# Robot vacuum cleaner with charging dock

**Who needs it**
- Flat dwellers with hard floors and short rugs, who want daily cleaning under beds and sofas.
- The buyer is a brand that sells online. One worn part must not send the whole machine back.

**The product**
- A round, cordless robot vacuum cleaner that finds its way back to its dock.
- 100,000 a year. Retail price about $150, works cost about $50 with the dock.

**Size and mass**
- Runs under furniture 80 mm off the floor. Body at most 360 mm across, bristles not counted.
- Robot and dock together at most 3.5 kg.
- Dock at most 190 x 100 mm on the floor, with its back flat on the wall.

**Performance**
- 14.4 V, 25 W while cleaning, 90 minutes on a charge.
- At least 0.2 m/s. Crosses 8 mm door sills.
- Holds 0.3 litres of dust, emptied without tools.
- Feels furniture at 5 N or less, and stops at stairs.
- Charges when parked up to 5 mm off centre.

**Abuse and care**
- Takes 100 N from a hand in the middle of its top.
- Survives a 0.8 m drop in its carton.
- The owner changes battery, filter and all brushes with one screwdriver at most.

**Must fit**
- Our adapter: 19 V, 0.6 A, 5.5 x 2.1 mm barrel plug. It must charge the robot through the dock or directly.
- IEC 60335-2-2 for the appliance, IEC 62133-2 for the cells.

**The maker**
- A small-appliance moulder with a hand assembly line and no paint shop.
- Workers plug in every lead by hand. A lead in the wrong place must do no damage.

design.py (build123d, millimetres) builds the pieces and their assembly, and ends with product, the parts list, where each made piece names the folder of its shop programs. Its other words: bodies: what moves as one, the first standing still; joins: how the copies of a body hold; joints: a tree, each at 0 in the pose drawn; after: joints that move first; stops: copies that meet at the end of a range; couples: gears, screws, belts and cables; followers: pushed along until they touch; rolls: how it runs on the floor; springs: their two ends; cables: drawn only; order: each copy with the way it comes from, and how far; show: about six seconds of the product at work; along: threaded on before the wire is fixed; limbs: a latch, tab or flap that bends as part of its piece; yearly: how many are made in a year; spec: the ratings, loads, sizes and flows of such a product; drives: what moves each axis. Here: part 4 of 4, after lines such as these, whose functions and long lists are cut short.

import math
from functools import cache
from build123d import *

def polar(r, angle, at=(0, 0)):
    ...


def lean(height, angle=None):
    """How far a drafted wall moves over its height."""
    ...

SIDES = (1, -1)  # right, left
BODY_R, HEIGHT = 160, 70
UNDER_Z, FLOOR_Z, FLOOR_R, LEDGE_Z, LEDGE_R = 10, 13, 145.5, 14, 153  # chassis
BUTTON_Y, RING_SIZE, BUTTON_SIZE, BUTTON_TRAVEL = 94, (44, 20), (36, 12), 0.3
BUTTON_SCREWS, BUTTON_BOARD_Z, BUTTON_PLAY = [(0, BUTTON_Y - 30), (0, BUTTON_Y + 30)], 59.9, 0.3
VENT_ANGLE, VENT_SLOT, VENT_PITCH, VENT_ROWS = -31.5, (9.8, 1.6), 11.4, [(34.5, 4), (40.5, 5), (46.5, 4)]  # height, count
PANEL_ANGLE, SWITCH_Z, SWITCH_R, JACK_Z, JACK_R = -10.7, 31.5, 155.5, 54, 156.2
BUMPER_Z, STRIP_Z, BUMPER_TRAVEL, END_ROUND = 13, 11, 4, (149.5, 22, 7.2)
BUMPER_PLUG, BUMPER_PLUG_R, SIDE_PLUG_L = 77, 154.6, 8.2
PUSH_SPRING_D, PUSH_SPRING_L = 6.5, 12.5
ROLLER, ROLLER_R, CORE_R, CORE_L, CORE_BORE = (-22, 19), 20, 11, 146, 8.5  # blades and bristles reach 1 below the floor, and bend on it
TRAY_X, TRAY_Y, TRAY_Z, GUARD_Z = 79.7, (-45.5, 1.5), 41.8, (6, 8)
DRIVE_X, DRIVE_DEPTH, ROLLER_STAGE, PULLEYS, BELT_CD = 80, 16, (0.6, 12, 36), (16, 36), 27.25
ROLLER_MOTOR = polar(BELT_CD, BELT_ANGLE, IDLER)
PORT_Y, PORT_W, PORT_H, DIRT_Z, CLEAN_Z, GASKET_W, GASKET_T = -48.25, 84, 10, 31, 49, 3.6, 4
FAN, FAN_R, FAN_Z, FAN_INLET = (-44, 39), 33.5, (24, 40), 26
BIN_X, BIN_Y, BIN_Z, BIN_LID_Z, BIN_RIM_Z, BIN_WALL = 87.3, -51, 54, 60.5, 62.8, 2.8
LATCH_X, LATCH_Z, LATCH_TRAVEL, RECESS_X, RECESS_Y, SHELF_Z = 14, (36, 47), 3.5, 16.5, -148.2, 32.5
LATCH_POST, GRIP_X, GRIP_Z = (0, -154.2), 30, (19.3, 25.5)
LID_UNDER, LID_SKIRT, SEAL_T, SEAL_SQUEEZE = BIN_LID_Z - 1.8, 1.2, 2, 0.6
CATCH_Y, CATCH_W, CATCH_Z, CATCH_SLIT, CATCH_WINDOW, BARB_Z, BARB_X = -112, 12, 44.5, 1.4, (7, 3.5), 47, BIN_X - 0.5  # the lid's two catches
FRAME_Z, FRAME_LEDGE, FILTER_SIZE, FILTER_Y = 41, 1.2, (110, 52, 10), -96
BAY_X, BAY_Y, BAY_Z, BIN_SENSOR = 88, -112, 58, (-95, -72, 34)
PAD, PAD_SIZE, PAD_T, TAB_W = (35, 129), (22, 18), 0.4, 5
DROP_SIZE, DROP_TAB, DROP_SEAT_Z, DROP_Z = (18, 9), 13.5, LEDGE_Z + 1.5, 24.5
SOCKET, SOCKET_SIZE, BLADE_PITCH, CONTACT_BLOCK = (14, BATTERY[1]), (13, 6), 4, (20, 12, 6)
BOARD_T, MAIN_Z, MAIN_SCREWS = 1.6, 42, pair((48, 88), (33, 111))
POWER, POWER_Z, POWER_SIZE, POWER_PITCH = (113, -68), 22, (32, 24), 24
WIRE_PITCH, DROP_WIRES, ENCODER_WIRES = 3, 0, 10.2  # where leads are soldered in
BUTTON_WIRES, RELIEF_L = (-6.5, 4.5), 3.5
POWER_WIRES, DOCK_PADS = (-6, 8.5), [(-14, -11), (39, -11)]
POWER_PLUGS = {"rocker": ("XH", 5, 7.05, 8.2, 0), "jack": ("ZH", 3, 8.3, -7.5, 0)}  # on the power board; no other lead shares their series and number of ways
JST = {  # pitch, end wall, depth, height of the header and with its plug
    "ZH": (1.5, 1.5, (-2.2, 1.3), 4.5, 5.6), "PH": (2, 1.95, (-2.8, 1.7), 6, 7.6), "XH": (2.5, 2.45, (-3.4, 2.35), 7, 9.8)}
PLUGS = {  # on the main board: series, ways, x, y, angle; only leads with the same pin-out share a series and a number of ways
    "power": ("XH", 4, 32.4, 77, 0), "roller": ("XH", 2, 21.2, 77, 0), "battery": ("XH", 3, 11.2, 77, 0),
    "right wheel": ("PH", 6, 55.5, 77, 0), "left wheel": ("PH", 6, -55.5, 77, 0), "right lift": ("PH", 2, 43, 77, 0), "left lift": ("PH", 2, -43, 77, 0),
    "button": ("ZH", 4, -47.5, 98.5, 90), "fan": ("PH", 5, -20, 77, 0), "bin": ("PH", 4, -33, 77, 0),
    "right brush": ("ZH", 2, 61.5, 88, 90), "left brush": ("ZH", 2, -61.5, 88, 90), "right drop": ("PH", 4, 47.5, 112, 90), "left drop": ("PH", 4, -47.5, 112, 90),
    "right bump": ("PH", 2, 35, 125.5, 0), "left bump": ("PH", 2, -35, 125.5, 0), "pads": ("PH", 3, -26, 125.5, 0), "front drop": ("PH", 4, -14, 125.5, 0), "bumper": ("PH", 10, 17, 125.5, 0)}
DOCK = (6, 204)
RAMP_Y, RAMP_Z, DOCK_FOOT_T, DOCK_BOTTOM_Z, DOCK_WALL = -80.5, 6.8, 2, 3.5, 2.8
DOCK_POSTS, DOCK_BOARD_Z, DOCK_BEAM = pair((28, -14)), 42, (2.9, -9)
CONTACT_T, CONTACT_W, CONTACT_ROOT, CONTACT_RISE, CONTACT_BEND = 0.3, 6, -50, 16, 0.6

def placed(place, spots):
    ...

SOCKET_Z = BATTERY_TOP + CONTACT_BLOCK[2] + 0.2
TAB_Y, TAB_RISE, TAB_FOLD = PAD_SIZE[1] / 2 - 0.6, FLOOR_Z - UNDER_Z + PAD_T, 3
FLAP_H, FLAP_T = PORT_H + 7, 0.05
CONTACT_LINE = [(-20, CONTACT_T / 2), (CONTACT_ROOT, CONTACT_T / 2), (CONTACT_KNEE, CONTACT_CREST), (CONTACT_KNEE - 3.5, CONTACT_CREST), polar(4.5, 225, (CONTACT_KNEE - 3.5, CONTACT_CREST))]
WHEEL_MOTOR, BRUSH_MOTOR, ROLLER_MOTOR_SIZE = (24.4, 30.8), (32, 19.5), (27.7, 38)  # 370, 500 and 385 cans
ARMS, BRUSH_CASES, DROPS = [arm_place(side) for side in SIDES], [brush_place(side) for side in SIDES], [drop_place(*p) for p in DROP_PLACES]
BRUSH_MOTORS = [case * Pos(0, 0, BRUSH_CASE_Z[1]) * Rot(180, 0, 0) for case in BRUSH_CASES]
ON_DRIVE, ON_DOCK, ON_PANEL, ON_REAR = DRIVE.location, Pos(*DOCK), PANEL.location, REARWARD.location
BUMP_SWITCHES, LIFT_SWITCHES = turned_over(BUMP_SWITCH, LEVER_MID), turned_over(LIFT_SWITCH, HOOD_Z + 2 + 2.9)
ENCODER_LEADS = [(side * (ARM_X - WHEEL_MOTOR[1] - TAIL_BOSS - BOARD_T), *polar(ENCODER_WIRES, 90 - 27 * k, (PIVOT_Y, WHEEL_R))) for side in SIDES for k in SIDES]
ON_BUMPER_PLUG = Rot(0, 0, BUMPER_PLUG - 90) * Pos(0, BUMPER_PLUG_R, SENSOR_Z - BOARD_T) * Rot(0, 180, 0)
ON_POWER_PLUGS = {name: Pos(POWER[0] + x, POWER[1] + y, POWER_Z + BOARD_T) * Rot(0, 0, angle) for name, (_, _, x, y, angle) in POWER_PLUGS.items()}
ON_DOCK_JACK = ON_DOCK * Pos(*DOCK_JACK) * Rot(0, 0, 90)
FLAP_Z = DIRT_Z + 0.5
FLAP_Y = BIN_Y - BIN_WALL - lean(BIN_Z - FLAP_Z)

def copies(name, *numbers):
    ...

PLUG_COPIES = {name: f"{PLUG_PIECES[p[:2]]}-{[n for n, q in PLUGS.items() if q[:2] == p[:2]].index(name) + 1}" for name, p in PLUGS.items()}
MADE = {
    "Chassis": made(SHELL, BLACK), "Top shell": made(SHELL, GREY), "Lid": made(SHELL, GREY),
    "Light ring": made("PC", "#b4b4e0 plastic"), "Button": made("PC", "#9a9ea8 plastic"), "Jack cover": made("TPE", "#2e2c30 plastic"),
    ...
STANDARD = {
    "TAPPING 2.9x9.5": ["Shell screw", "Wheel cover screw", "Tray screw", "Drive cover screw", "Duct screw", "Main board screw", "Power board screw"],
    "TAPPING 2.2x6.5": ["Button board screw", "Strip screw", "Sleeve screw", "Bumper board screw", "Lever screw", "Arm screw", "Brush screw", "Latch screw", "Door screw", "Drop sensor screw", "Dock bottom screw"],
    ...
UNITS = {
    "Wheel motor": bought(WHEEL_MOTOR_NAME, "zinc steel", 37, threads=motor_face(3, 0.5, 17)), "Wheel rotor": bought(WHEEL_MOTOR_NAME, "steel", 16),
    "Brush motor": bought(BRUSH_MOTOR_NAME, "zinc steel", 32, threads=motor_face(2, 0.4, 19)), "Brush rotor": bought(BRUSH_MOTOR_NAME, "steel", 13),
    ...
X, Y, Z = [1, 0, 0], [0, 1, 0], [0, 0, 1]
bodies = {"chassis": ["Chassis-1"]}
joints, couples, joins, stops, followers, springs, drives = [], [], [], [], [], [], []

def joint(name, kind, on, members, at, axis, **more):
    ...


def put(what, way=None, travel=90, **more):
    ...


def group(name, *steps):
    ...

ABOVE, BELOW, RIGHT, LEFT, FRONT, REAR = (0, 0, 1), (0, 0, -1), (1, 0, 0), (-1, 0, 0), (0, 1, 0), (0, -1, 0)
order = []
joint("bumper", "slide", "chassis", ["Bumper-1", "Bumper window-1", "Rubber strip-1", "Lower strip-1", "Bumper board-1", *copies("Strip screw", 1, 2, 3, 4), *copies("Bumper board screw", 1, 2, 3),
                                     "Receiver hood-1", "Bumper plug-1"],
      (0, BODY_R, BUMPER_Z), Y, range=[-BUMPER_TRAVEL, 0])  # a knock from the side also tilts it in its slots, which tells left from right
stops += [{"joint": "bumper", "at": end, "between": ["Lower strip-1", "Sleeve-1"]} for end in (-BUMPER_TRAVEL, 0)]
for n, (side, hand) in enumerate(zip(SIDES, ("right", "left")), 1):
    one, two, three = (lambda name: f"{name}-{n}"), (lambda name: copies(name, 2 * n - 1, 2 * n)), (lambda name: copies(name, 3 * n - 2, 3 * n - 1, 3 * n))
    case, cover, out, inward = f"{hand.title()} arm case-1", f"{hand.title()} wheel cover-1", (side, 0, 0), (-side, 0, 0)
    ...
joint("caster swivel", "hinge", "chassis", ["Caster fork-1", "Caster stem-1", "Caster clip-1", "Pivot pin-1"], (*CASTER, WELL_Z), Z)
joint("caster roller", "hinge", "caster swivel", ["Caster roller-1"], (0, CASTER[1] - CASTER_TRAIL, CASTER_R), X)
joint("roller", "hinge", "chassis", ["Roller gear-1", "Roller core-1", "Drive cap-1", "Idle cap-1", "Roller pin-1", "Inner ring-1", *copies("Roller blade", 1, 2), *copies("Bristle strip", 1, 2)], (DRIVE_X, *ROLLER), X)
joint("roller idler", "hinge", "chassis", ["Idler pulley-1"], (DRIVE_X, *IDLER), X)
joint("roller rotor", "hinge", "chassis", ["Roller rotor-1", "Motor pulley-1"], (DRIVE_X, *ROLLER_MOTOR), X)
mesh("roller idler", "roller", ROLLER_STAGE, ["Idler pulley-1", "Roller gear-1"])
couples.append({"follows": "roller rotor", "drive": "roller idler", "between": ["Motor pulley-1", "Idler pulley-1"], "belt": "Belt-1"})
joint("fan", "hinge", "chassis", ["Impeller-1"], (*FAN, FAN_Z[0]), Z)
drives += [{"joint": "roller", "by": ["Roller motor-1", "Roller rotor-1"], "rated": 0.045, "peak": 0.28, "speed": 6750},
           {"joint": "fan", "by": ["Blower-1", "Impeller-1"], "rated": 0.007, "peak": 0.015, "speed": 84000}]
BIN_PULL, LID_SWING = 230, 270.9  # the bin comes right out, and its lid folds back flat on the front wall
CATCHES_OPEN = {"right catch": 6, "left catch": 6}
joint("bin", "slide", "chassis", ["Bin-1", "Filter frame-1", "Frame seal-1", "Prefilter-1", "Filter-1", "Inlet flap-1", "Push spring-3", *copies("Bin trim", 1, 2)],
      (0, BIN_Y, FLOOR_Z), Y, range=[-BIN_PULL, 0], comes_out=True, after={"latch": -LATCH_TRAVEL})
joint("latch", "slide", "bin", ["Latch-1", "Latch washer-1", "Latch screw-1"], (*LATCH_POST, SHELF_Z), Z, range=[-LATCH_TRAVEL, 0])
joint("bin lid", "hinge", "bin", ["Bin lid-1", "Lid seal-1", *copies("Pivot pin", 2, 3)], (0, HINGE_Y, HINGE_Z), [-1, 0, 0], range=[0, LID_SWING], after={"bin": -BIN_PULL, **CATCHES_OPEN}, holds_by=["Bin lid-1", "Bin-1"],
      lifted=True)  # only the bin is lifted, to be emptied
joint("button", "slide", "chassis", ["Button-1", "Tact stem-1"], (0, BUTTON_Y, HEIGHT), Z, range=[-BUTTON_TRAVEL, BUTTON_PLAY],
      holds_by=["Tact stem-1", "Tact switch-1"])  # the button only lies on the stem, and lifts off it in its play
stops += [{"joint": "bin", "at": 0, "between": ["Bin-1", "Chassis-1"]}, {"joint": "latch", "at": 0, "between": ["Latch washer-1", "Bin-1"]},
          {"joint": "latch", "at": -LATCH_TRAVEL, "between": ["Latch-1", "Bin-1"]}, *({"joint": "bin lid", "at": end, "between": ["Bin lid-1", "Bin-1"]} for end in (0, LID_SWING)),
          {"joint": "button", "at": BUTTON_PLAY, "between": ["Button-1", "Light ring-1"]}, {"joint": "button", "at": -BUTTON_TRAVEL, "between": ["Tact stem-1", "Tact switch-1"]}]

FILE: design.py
springs.append({"copy": "Push spring-3", "from": ["bin", [*LATCH_POST, SHELF_Z]], "to": ["latch", [*LATCH_POST, SHELF_Z + PUSH_SPRING_L]]})

DOCK_COPIES = ["Dock base-1", "Dock tower-1", "Dock window-1", "Dock cap-1", "Dock lens-1", "Dock board-1", "Dock bottom-1", "Jack-2", *copies("Dock tower screw", 1, 2),
               *copies("Dock contact", 1, 2), *copies("Dock bottom screw", 1, 2, 3, 4), *copies("Dock foot", 1, 2, 3, 4)]
UNDOCK = 300
joint("dock", "slide", "chassis", DOCK_COPIES, (*DOCK, 0), Y, range=[0, UNDOCK], loose=True)

joins += [
    ["Lid-1", "Top shell-1", "snap"], ["Rocker switch-1", "Top shell-1", "snap"], ["Jack-1", "Top shell-1", "snap"], ["Jack cover-1", "Jack-1", "press"], ["Tact switch-1", "Button board-1", "solder"],
    ["Bumper window-1", "Bumper-1", "glue"], ["Rubber strip-1", "Bumper-1", "glue"], ["Receiver hood-1", "Bumper board-1", "glue"], ["Bumper plug-1", "Bumper board-1", "solder"],
    ["Caster stem-1", "Caster fork-1", "press"], ["Pivot pin-1", "Caster fork-1", "press"],
    ["Motor pulley-1", "Roller rotor-1", "press"], ["Roller bush-1", "Drive case-1", "press"], ["Idler pin-1", "Drive case-1", "press"],
    ["Drive cap-1", "Roller core-1", "glue"], ["Idle cap-1", "Roller core-1", "glue"], ["Roller pin-1", "Idle cap-1", "press"],
    ["Outer ring-1", "Bearing block-1", "press"], ["Guard-1", "Roller tray-1", "snap"], ["Scraper-1", "Guard-1", "glue"],
    ["Duct cover-1", "Duct-1", "weld"], ["Battery socket-1", "Chassis-1", "snap"], ["Inlet gasket-1", "Duct-1", "glue"], ["Port gasket-1", "Roller tray-1", "glue"], ["Port gasket-2", "Duct-1", "glue"],
    ["Inlet flap-1", "Bin-1", "glue"],  # along its top edge only
    ["Lid seal-1", "Bin lid-1", "glue"], ["Frame seal-1", "Filter frame-1", "glue"],
    ["Filter frame-1", "Bin-1", "rests"], ["Prefilter-1", "Filter frame-1", "rests"], ["Filter-1", "Prefilter-1", "rests"],  # the lid, clipped shut, also presses these three down
    *([plug, "Main board-1", "solder"] for plug in PLUG_COPIES.values()), ["Rocker plug-1", "Power board-1", "solder"], ["Jack plug-1", "Power board-1", "solder"],
    ["Dock window-1", "Dock tower-1", "glue"], ["Dock cap-1", "Dock tower-1", "glue"], ["Dock lens-1", "Dock tower-1", "glue"], ["Jack-2", "Dock base-1", "snap"],
    *([foot, "Dock bottom-1", "glue"] for foot in copies("Dock foot", 1, 2, 3, 4))]

OUTWARD = (*polar(1, PANEL_ANGLE), 0)
order += [
    group("caster", put("Caster fork-1"), put("Caster stem-1", ABOVE, 20), put("Caster roller-1", BELOW, 25), put("Pivot pin-1", RIGHT, 35)),
    group("roller drive", put("Drive case-1"), put(["Roller bush-1", "Idler pin-1"], RIGHT, 30), put(["Roller motor-1", "Roller rotor-1"], LEFT, 25), put(copies("Roller motor screw", 1, 2), RIGHT, 30),
          put("Motor pulley-1", RIGHT, 20), put("Roller gear-1", RIGHT, 30), put("Belt-1", RIGHT, 20), put("Idler pulley-1", RIGHT, 25), put("Drive cover-1", RIGHT, 15), put("Drive cover screw-1", RIGHT, 15)),
    group("tray", put("Roller tray-1"), put("@roller drive", RIGHT, 60), put(copies("Drive screw", 1, 2), RIGHT, 35), put("Port gasket-1", REAR, 10)),
    group("roller", put("Roller core-1"), put(copies("Roller blade", 1, 2) + copies("Bristle strip", 1, 2), RIGHT, 150), put("Drive cap-1", RIGHT, 15), put("Idle cap-1", LEFT, 15),
          put(["Inner ring-1", "Outer ring-1"], LEFT, 10), put("Roller pin-1", LEFT, 15), put("Bearing block-1", LEFT, 15)),
    group("guard", put("Guard-1"), put("Scraper-1", BELOW, 10)),
    group("blower", put(["Blower-1", "Impeller-1"]), put(copies("Grommet", 1, 2), ABOVE, 25), put(copies("Blower spacer", 1, 2), ABOVE, 25)),
    group("duct", put("Duct-1"), put("Duct cover-1", ABOVE, 10), put("Inlet gasket-1", BELOW, 10), put("Port gasket-2", REAR, 10)),
    group("main board", put("Main board-1"), put(list(PLUG_COPIES.values()), ABOVE, 15)),
    group("power board", put("Power board-1"), put(["Rocker plug-1", "Jack plug-1"], ABOVE, 15)),
    group("button board", put("Button board-1"), put(["Tact switch-1", "Tact stem-1"], ABOVE, 10)),
    group("top shell", put("Top shell-1"), put(["Rocker switch-1", "Jack-1"], OUTWARD, 25), put("Jack cover-1", OUTWARD, 10), put("@button board", BELOW, 50),
          put(copies("Button board screw", 1, 2), BELOW, 50), put("Button-1", ABOVE, 15), put("Light ring-1", ABOVE, 10), put("Lid-1", ABOVE, 15)),
    group("bumper board", put("Bumper board-1"), put(["Receiver hood-1", "Bumper plug-1"], BELOW, 15)),
    group("bumper", put("Bumper-1"), put(["Bumper window-1", "Rubber strip-1"], FRONT, 160), put("@bumper board", REAR, 160), put(copies("Bumper board screw", 1, 2, 3), BELOW, 50)),
    group("filter frame", put("Filter frame-1"), put("Frame seal-1", BELOW, 10)),
    group("bin lid", put("Bin lid-1"), put("Lid seal-1", BELOW, 10)),
    group("bin", put("Bin-1"), put(copies("Bin trim", 1, 2), REAR, 40), put("Inlet flap-1", path=[[0, -8, 0], [0, 0, 45]]), put("Push spring-3", ABOVE, 30), put("Latch-1", ABOVE, 35),
          put("Latch washer-1", BELOW, 25), put("Latch screw-1", BELOW, 30), put("@filter frame", ABOVE, 25), put("Prefilter-1", ABOVE, 25), put("Filter-1", ABOVE, 25),
          put("@bin lid", ABOVE, 20), put("Pivot pin-2", RIGHT, 25), put("Pivot pin-3", LEFT, 25)),
    group("dock tower", put("Dock tower-1"), put("Dock window-1", REAR, 50), put("Dock cap-1", ABOVE, 10), put("Dock lens-1", ABOVE, 30)),
    group("dock", put("Dock base-1"), put("Jack-2", ABOVE, 20), put("Dock board-1", ABOVE, 10), put("@dock tower", ABOVE, 40), put(copies("Dock tower screw", 1, 2), BELOW, 60), put(copies("Dock contact", 1, 2), BELOW, 15),
          put("Dock bottom-1", BELOW, 10), put(copies("Dock bottom screw", 1, 2, 3, 4) + copies("Dock foot", 1, 2, 3, 4), BELOW, 15)),

    put("Chassis-1"), put(copies("Charging pad", 1, 2), BELOW, 15), put("Battery socket-1", BELOW, 50),
    put(copies("Drop sensor case", 1, 2, 3), ABOVE), put(copies("Infrared board", 1, 2, 3, 4), ABOVE), put(copies("Drop sensor screw", 1, 2, 3), ABOVE),
    put("@caster", BELOW, 40), put("Caster clip-1", path=[[0, 6, 0], [0, 0, 40]]),
    put(copies("Microswitch", 1, 2) + copies("Plunger", 1, 2), ABOVE), put(copies("Lever", 1, 2), ABOVE), put(copies("Lever washer", 1, 2), ABOVE), put(copies("Lever screw", 1, 2), ABOVE),
    put(copies("Switch screw", 1, 2), ABOVE), put(copies("Push spring", 1, 2), ABOVE),
    put("@tray", ABOVE), put(copies("Tray screw", 1, 2, 3, 4), BELOW, 20),
    put("@right brush drive", ABOVE), put("@left brush drive", ABOVE), put(copies("Brush case screw", 1, 2, 3, 4), BELOW, 20),
    put("@right arm", ABOVE), put("@left arm", ABOVE), put(["Right wheel cover-1", "Left wheel cover-1"], ABOVE), put(copies("Wheel cover screw", *range(1, 7)), BELOW, 20),
    put(copies("Microswitch", 3, 4) + copies("Plunger", 3, 4), ABOVE, 30), put(copies("Switch screw", 3, 4), ABOVE, 30), put(copies("Wheel spring", 1, 2), ABOVE, 30),
    put("@blower", ABOVE), put(copies("Blower screw", 1, 2), ABOVE), put("@duct", ABOVE), put(copies("Duct screw", 1, 2), ABOVE, 30),
    put("@power board", ABOVE), put("@main board", ABOVE), put(copies("Power board screw", 1, 2) + copies("Main board screw", 1, 2, 3, 4), ABOVE),
    put("@bin", ABOVE),
    put("@top shell", ABOVE), put(copies("Shell screw", *range(1, 7)), BELOW, 60),  # rocker, jack and button are plugged in while the shell is held 90 above
    put("@bumper", FRONT, 160),  # its lead hangs out of the front, and is plugged into its board 100 before it is home
    put("Lower strip-1", BELOW, 20), put(copies("Strip screw", 1, 2, 3, 4) + copies("Sleeve", 1, 2), BELOW, 20), put(copies("Sleeve screw", 1, 2), BELOW, 20),
    put("Battery-1", BELOW, 60), put("Battery door-1", BELOW, 15), put(copies("Door screw", 1, 2), BELOW, 20),
    put("@roller", turn={"at": [DRIVE_X + 1.3, *ROLLER], "axis": [0, -1, 0], "angle": 9}, path=[[-7, 0, -1.1], [0, 0, -50]]), put("@guard", BELOW, 30),
    put(copies("Felt washer", 1, 2), BELOW, 15), put("@right brush", BELOW, 15), put("@left brush", BELOW, 15), put(copies("Brush screw", 1, 2), BELOW, 15),
    put("@dock", FRONT, 100)]


def lead(d, colour, *corners, start="chassis", end="chassis"):
    """A cable along a line of corners, each rounded to three and a half diameters."""
    points = [Vector(p) for p in corners]
    ways = [(b - a).normalized() for a, b in zip(points, points[1:])]
    through = [(points[0], ways[0])]
    for corner, before, after in zip(points[1:], ways, ways[1:]):
        reach = 3.5 * d * math.tan(math.radians(before.get_angle(after)) / 2)
        through += [(corner - before * reach, before), (corner + after * reach, after)]
    through.append((points[-1], ways[-1]))
    kept = [through[0]]
    for point, way in through[1:-1]:
        if min((point - kept[-1][0]).length, (point - points[-1]).length) > 1.5:
            kept.append((point, way))
    kept.append(through[-1])
    if end != "chassis" and start == "chassis":
        kept[-3:-1] = [(points[-1] - ways[-1] * RELIEF_L, ways[-1])]  # the last bend hangs free, as far as the mouth of the sleeve
    owners = [start] * (len(kept) - 2) + [end] * 2
    return {"d": d, "finish": f"{colour} plastic", "through": [[body, [round(v, 2) for v in point], [round(v, 3) for v in way]] for body, (point, way) in zip(owners, kept)]}


def from_plug(name, height, way=0):
    """The top of a plug on the main board, at one of its ways, and the corner above it."""
    series, _, x, y, angle = PLUGS[name]
    x, y = placed(Pos(x, y) * Rot(0, 0, angle), [(way, -0.55)])[0]
    return (x, y, MAIN_Z + BOARD_T + JST[series][-1]), (x, y, height)


def over(point, height):
    """The corner above a point, and the point."""
    return (*tuple(point)[:2], height), tuple(point)


def spot(place, *point):
    return tuple((place * Pos(*point)).position)


# Supply rails
#   BAT   12 to 16.8 V, 1.6 A running, 3 A at most: pack, socket, battery lead, main board, power lead, 3 A fuse, rocker lead, rocker, and back to the main board as SYS
#   SYS   two H-bridges (wheels, 0.2 A each, 0.8 A stalled), three MOSFETs (roller 0.4 A, side brushes 0.08 A each, 0.4 A stalled), the blower (0.54 A at the 12,000 rpm that the controller holds), and the divider that reads the pack
#   CHG   19 V, 0.6 A, fused at 1 A: dock jack, dock board, contacts, pads, pad leads; or flank jack, jack lead and power lead; through diodes to the charger,
#         which holds 0.5 A and 16.8 V by itself, and so also wakes a flat pack
#   3V3   0.5 A, from SYS or CHG through diodes and a step-down converter: controller, gyroscope, radio, encoders, infrared sensors, button
# The rocker cuts SYS and with it every drive. The controller pulses the 12 V motors, and stops a stalled wheel by its encoder, a stalled roller or side brush by its shunt.
# Each unit has its own plug on the main board:
#   wheel motor and encoder: wheel lead, six wires; lift and bump switches: two wires each to an input; side brush and roller motors: two wires each from a MOSFET;
#   blower: supply, PWM and speed signal; drop and bin sensors: four wires each; bumper board: ten-way ribbon, with a plug at each end; button board: four wires
# The blower's plug has a fifth way and the pads' plug a middle one, both empty, so that neither changes places with a sensor's or a switch's.
# Rocker and jack plug into the power board, with a five-way XH and a three-way ZH plug whose other ways are empty. Their leads and those of button and bumper lie in loops, long enough to be plugged with shell and bumper off.
POLES = ((1, "red"), (-1, "black"))
power_plug = lambda name, way: spot(ON_POWER_PLUGS[name], way, -0.55, JST[POWER_PLUGS[name][0]][-1])
cables = []
for k, colour in POLES:
    terminal = (DRIVE_X - ROLLER_MOTOR_SIZE[1] - 2.6, ROLLER_MOTOR[0] + 10 * k, ROLLER_MOTOR[1])
    rocker, jack = spot(ON_PANEL, -1.5, SWITCH_Z + 2.5 + 2.5 * k, SWITCH_R - 11), spot(ON_PANEL, -1, JACK_Z + 2 * k, JACK_R - 11.5)
    tab = (k * (PAD[0] + 1.6), PAD[1] - TAB_Y + 2, FLOOR_Z + PAD_T)
    contact = spot(ON_DOCK, k * PAD[0], CONTACT_LINE[0][0] - 2.2, DOCK_BOTTOM_Z + CONTACT_T)
    outlet, inlet = (spot(ON_DOCK, x + k * WIRE_PITCH / 2, y, DOCK_BOARD_Z) for x, y in DOCK_PADS)
    dock_jack = spot(ON_DOCK_JACK, 0, 2 * k, -12)
    eye = (BIN_SENSOR[0] - BOARD_T, BIN_SENSOR[1] + DROP_WIRES + 1.6 * k, BIN_SENSOR[2])
    key = (BUTTON_WIRES[0], BUTTON_Y + BUTTON_WIRES[1] + k * WIRE_PITCH, BUTTON_BOARD_Z)
    socket, socket_way = (spot(ON_BUMPER_PLUG, 4 - 2 * k, -SIDE_PLUG_L - more, 2.4) for more in (0, 9))
    cables += [
        lead(1.6, colour, *from_plug("battery", SOCKET_Z + 4.1, 2.5 * k), (SOCKET[0] + BLADE_PITCH * k, SOCKET[1] + 2, SOCKET_Z + 4.9)),
        lead(2, colour, *from_plug("power", 61, 2.5 * k), *over((POWER[0] + POWER_WIRES[0] + k * WIRE_PITCH, POWER[1] + POWER_WIRES[1], POWER_Z + BOARD_T), 61)),
        lead(1.6, colour, *from_plug("fan", 59, -2 * k), *over((FAN[0] + 18 - 1.5 * k, FAN[1] + 21, FAN_Z[1]), 59)),
        lead(1.4, colour, *from_plug("button", 56.5, k), (-36 - k, 116 + k, 55), (42 + k, 116 + k, 55), (42 + k, 86 - k, 55), (-30 - k, 86 - k, 55), (-30 - k, key[1], 55), *over(key, 55)),
        lead(1.4, colour, *from_plug("bin", 59.5, -2 * k), (-25 - 2 * k, 30, 59.5), (-94 + k, -42, 59.5), (-112 + k, *eye[1:]), eye),
        lead(1.4, "grey", *from_plug("bumper", 58.5, 2 * k), (15 + 2 * k, 88 + 2 * k, 58.5), (32 - 2 * k, 88 + 2 * k, 58.5), (27 - 2 * k, 130, 58.5), socket_way, socket, end="bumper"),
        lead(1.4, colour, *from_plug("front drop", 58.5, -2 * k), *over(spot(DROPS[0], DROP_WIRES + 1.6 * k, 0, DROP_Z + BOARD_T), 58.5)),
        lead(1.3, colour, *from_plug("roller", 59.5, 1.25 * k), (31 + 2 * k, terminal[1], 59.5), (31 + 2 * k, *terminal[1:]), terminal),
        lead(1.5, colour, rocker, (rocker[0], -52, rocker[2]), (117 + k, -90 - k, rocker[2]), (117 + k, -90 - k, 50 - k), (97 + k, -76, 50 - k), (97 + k, -52 - k, 50 - k), *over(power_plug("rocker", 1.25 + 1.25 * k), 50 - k)),
        lead(1.1, colour, jack, (jack[0], -50, jack[2]), (124, -82, jack[2]), (100 - k, -80, jack[2]), (100 - k, -66, jack[2]), (100 - k, -66, 42 - k), (130, -66, 42 - k), *over(power_plug("jack", 1.5 * k), 42 - k)),
        lead(1.1, colour, *from_plug("pads", 56, -2 * k), *over((PLUGS["pads"][2] - 2 * k, 134.5, 36), 56), *over(tab, 36)),
        lead(1, colour, outlet, (*outlet[:2], 7.6), *over(contact, 7.6), start="dock", end="dock"),
        lead(1, colour, dock_jack, (*dock_jack[:2], 7 + k), *over(inlet, 7 + k), start="dock", end="dock")]
    for n, (side, hand) in enumerate(zip(SIDES, ("right", "left"))):
        lift, bump = spot(LIFT_SWITCHES[n], -2.54 - 2.54 * k, -5, 0), spot(BUMP_SWITCHES[n], -2.54 - 2.54 * k, -3.6, 0)
        drop = spot(DROPS[n + 1], DROP_WIRES + 1.6 * k, 0, DROP_Z + BOARD_T)
        cables += [
            lead(1.1, colour, *from_plug(f"{hand} brush", 58.5, 0.75 * k), *over(spot(BRUSH_MOTORS[n], 11 * k * side, 0, -BRUSH_MOTOR[1] - 2.6), 58.5)),  # poled to turn opposite ways
            lead(1.4, colour, *from_plug(f"{hand} drop", 60.5, -2 * k), (side * 51, 80, 60.5 + k), (side * 70, 64, 58 + k), (side * 136, 63, 55 + k), (side * 141.5, 50, 55 + k), *over(drop, 55 + k)),
            lead(1, colour, *from_plug(f"{hand} lift", 58.5, k), (side * 72, 24 + k, 58.5), (lift[0], 24 + k, lift[2]), lift),
            lead(1, colour, *from_plug(f"{hand} bump", 56, k), *over((side * PLUGS["right bump"][2] + k, 134.5, 33), 56), *over((*bump[:2], bump[2] + 0.2), 33))]
for n, holes in enumerate(ENCODER_LEADS):  # two three-core ribbons to each wheel
    side, k, hand = SIDES[n // 2], SIDES[n % 2], ("right", "left")[n // 2]
    cables.append(lead(1.4, "grey", *from_plug(f"{hand} wheel", 60, 3 * side * k), (side * 72, holes[1], 60), (side * 72, *holes[1:]), holes, end=f"{hand} arm"))

FLAP_ROOT = FLAP_H / 2 - 2.5
WORK = {"right brush": 1440, "left brush": 1440, "roller": -2880, "fan": 7200}  # the brushes sweep inward, and the roller flings the dirt back and up into the port

product = {
    "name": "Robot vacuum cleaner with charging dock",
    "yearly": 100000,
    "pieces": {**{name: {"folder": name.lower().replace(" ", "_"), **words} for name, words in MADE.items()},
               **{name: {"bought": standard} for standard, names in STANDARD.items() for name in names}, **UNITS},
    "bodies": bodies, "joints": joints, "couples": couples, "joins": joins, "stops": stops, "followers": followers, "springs": springs, "drives": drives,
    "cables": cables, "order": order,
    "rolls": {"along": Y, "wheels": [["right wheel", "Tyre-1"], ["left wheel", "Tyre-2"], ["caster roller", "Caster roller-1"]]},
    "limbs": [{"name": "flap", "of": "Inlet flap-1", "box": [[-PORT_W, -FLAP_H, -1], [PORT_W, FLAP_ROOT, 1]], "at": [0, FLAP_Y - FLAP_T / 2 + lean(FLAP_ROOT), FLAP_Z + FLAP_ROOT], "axis": [-1, 0, 0], "range": [0, 60]},
              *({"name": name, "of": "Bin lid-1", "box": [[side * BIN_X - 2, CATCH_Y - CATCH_W / 2 - 0.5, CATCH_Z - 1], [side * BIN_X + 2, CATCH_Y + CATCH_W / 2 + 0.5, LID_UNDER - 0.1]],
                 "at": [side * (BIN_X - LID_SKIRT / 2), CATCH_Y, LID_UNDER - 0.1], "axis": [0, -side, 0], "range": [0, angle], "after": {"bin": -BIN_PULL}} for side, (name, angle) in zip(SIDES, CATCHES_OPEN.items()))],
    "show": [{"move": {"button": -BUTTON_TRAVEL}, "seconds": 0.2}, {"light": True, "seconds": 0.2},
             {"move": {"button": 0, "roll": -UNDOCK, "dock": UNDOCK, "caster swivel": 180}, "seconds": 1.4},
             {"move": {"roll": -120, "dock": 120, "caster swivel": 360, **WORK}, "seconds": 2.4, "steady": True}, {"move": {"bumper": -BUMPER_TRAVEL}, "seconds": 0.25}, {"move": {"bumper": 0}, "seconds": 0.25},
             {"move": {"latch": -LATCH_TRAVEL}, "seconds": 0.3}, {"move": {"bin": -BIN_PULL}, "seconds": 0.9}, {"move": CATCHES_OPEN, "seconds": 0.2}, {"move": {"bin lid": 110}, "seconds": 0.6}],
    "spec": {"grams": 3100,
             "volts": 14.4, "watts": 25, "run_hours": 1.5,
             "flows": [{"of": "air", "in": [0, TRAY_Y[0] + 4, DIRT_Z], "out": [0, FILTER_Y, DIRT_Z], "open": {"flap": 60}, "bore": 7},  # up to the filter, and from it to the vent
                       {"of": "air", "in": [0, BIN_Y - 10, CLEAN_Z], "out": [*polar(BODY_R - 8, VENT_ANGLE), VENT_ROWS[1][0]]}]},
}
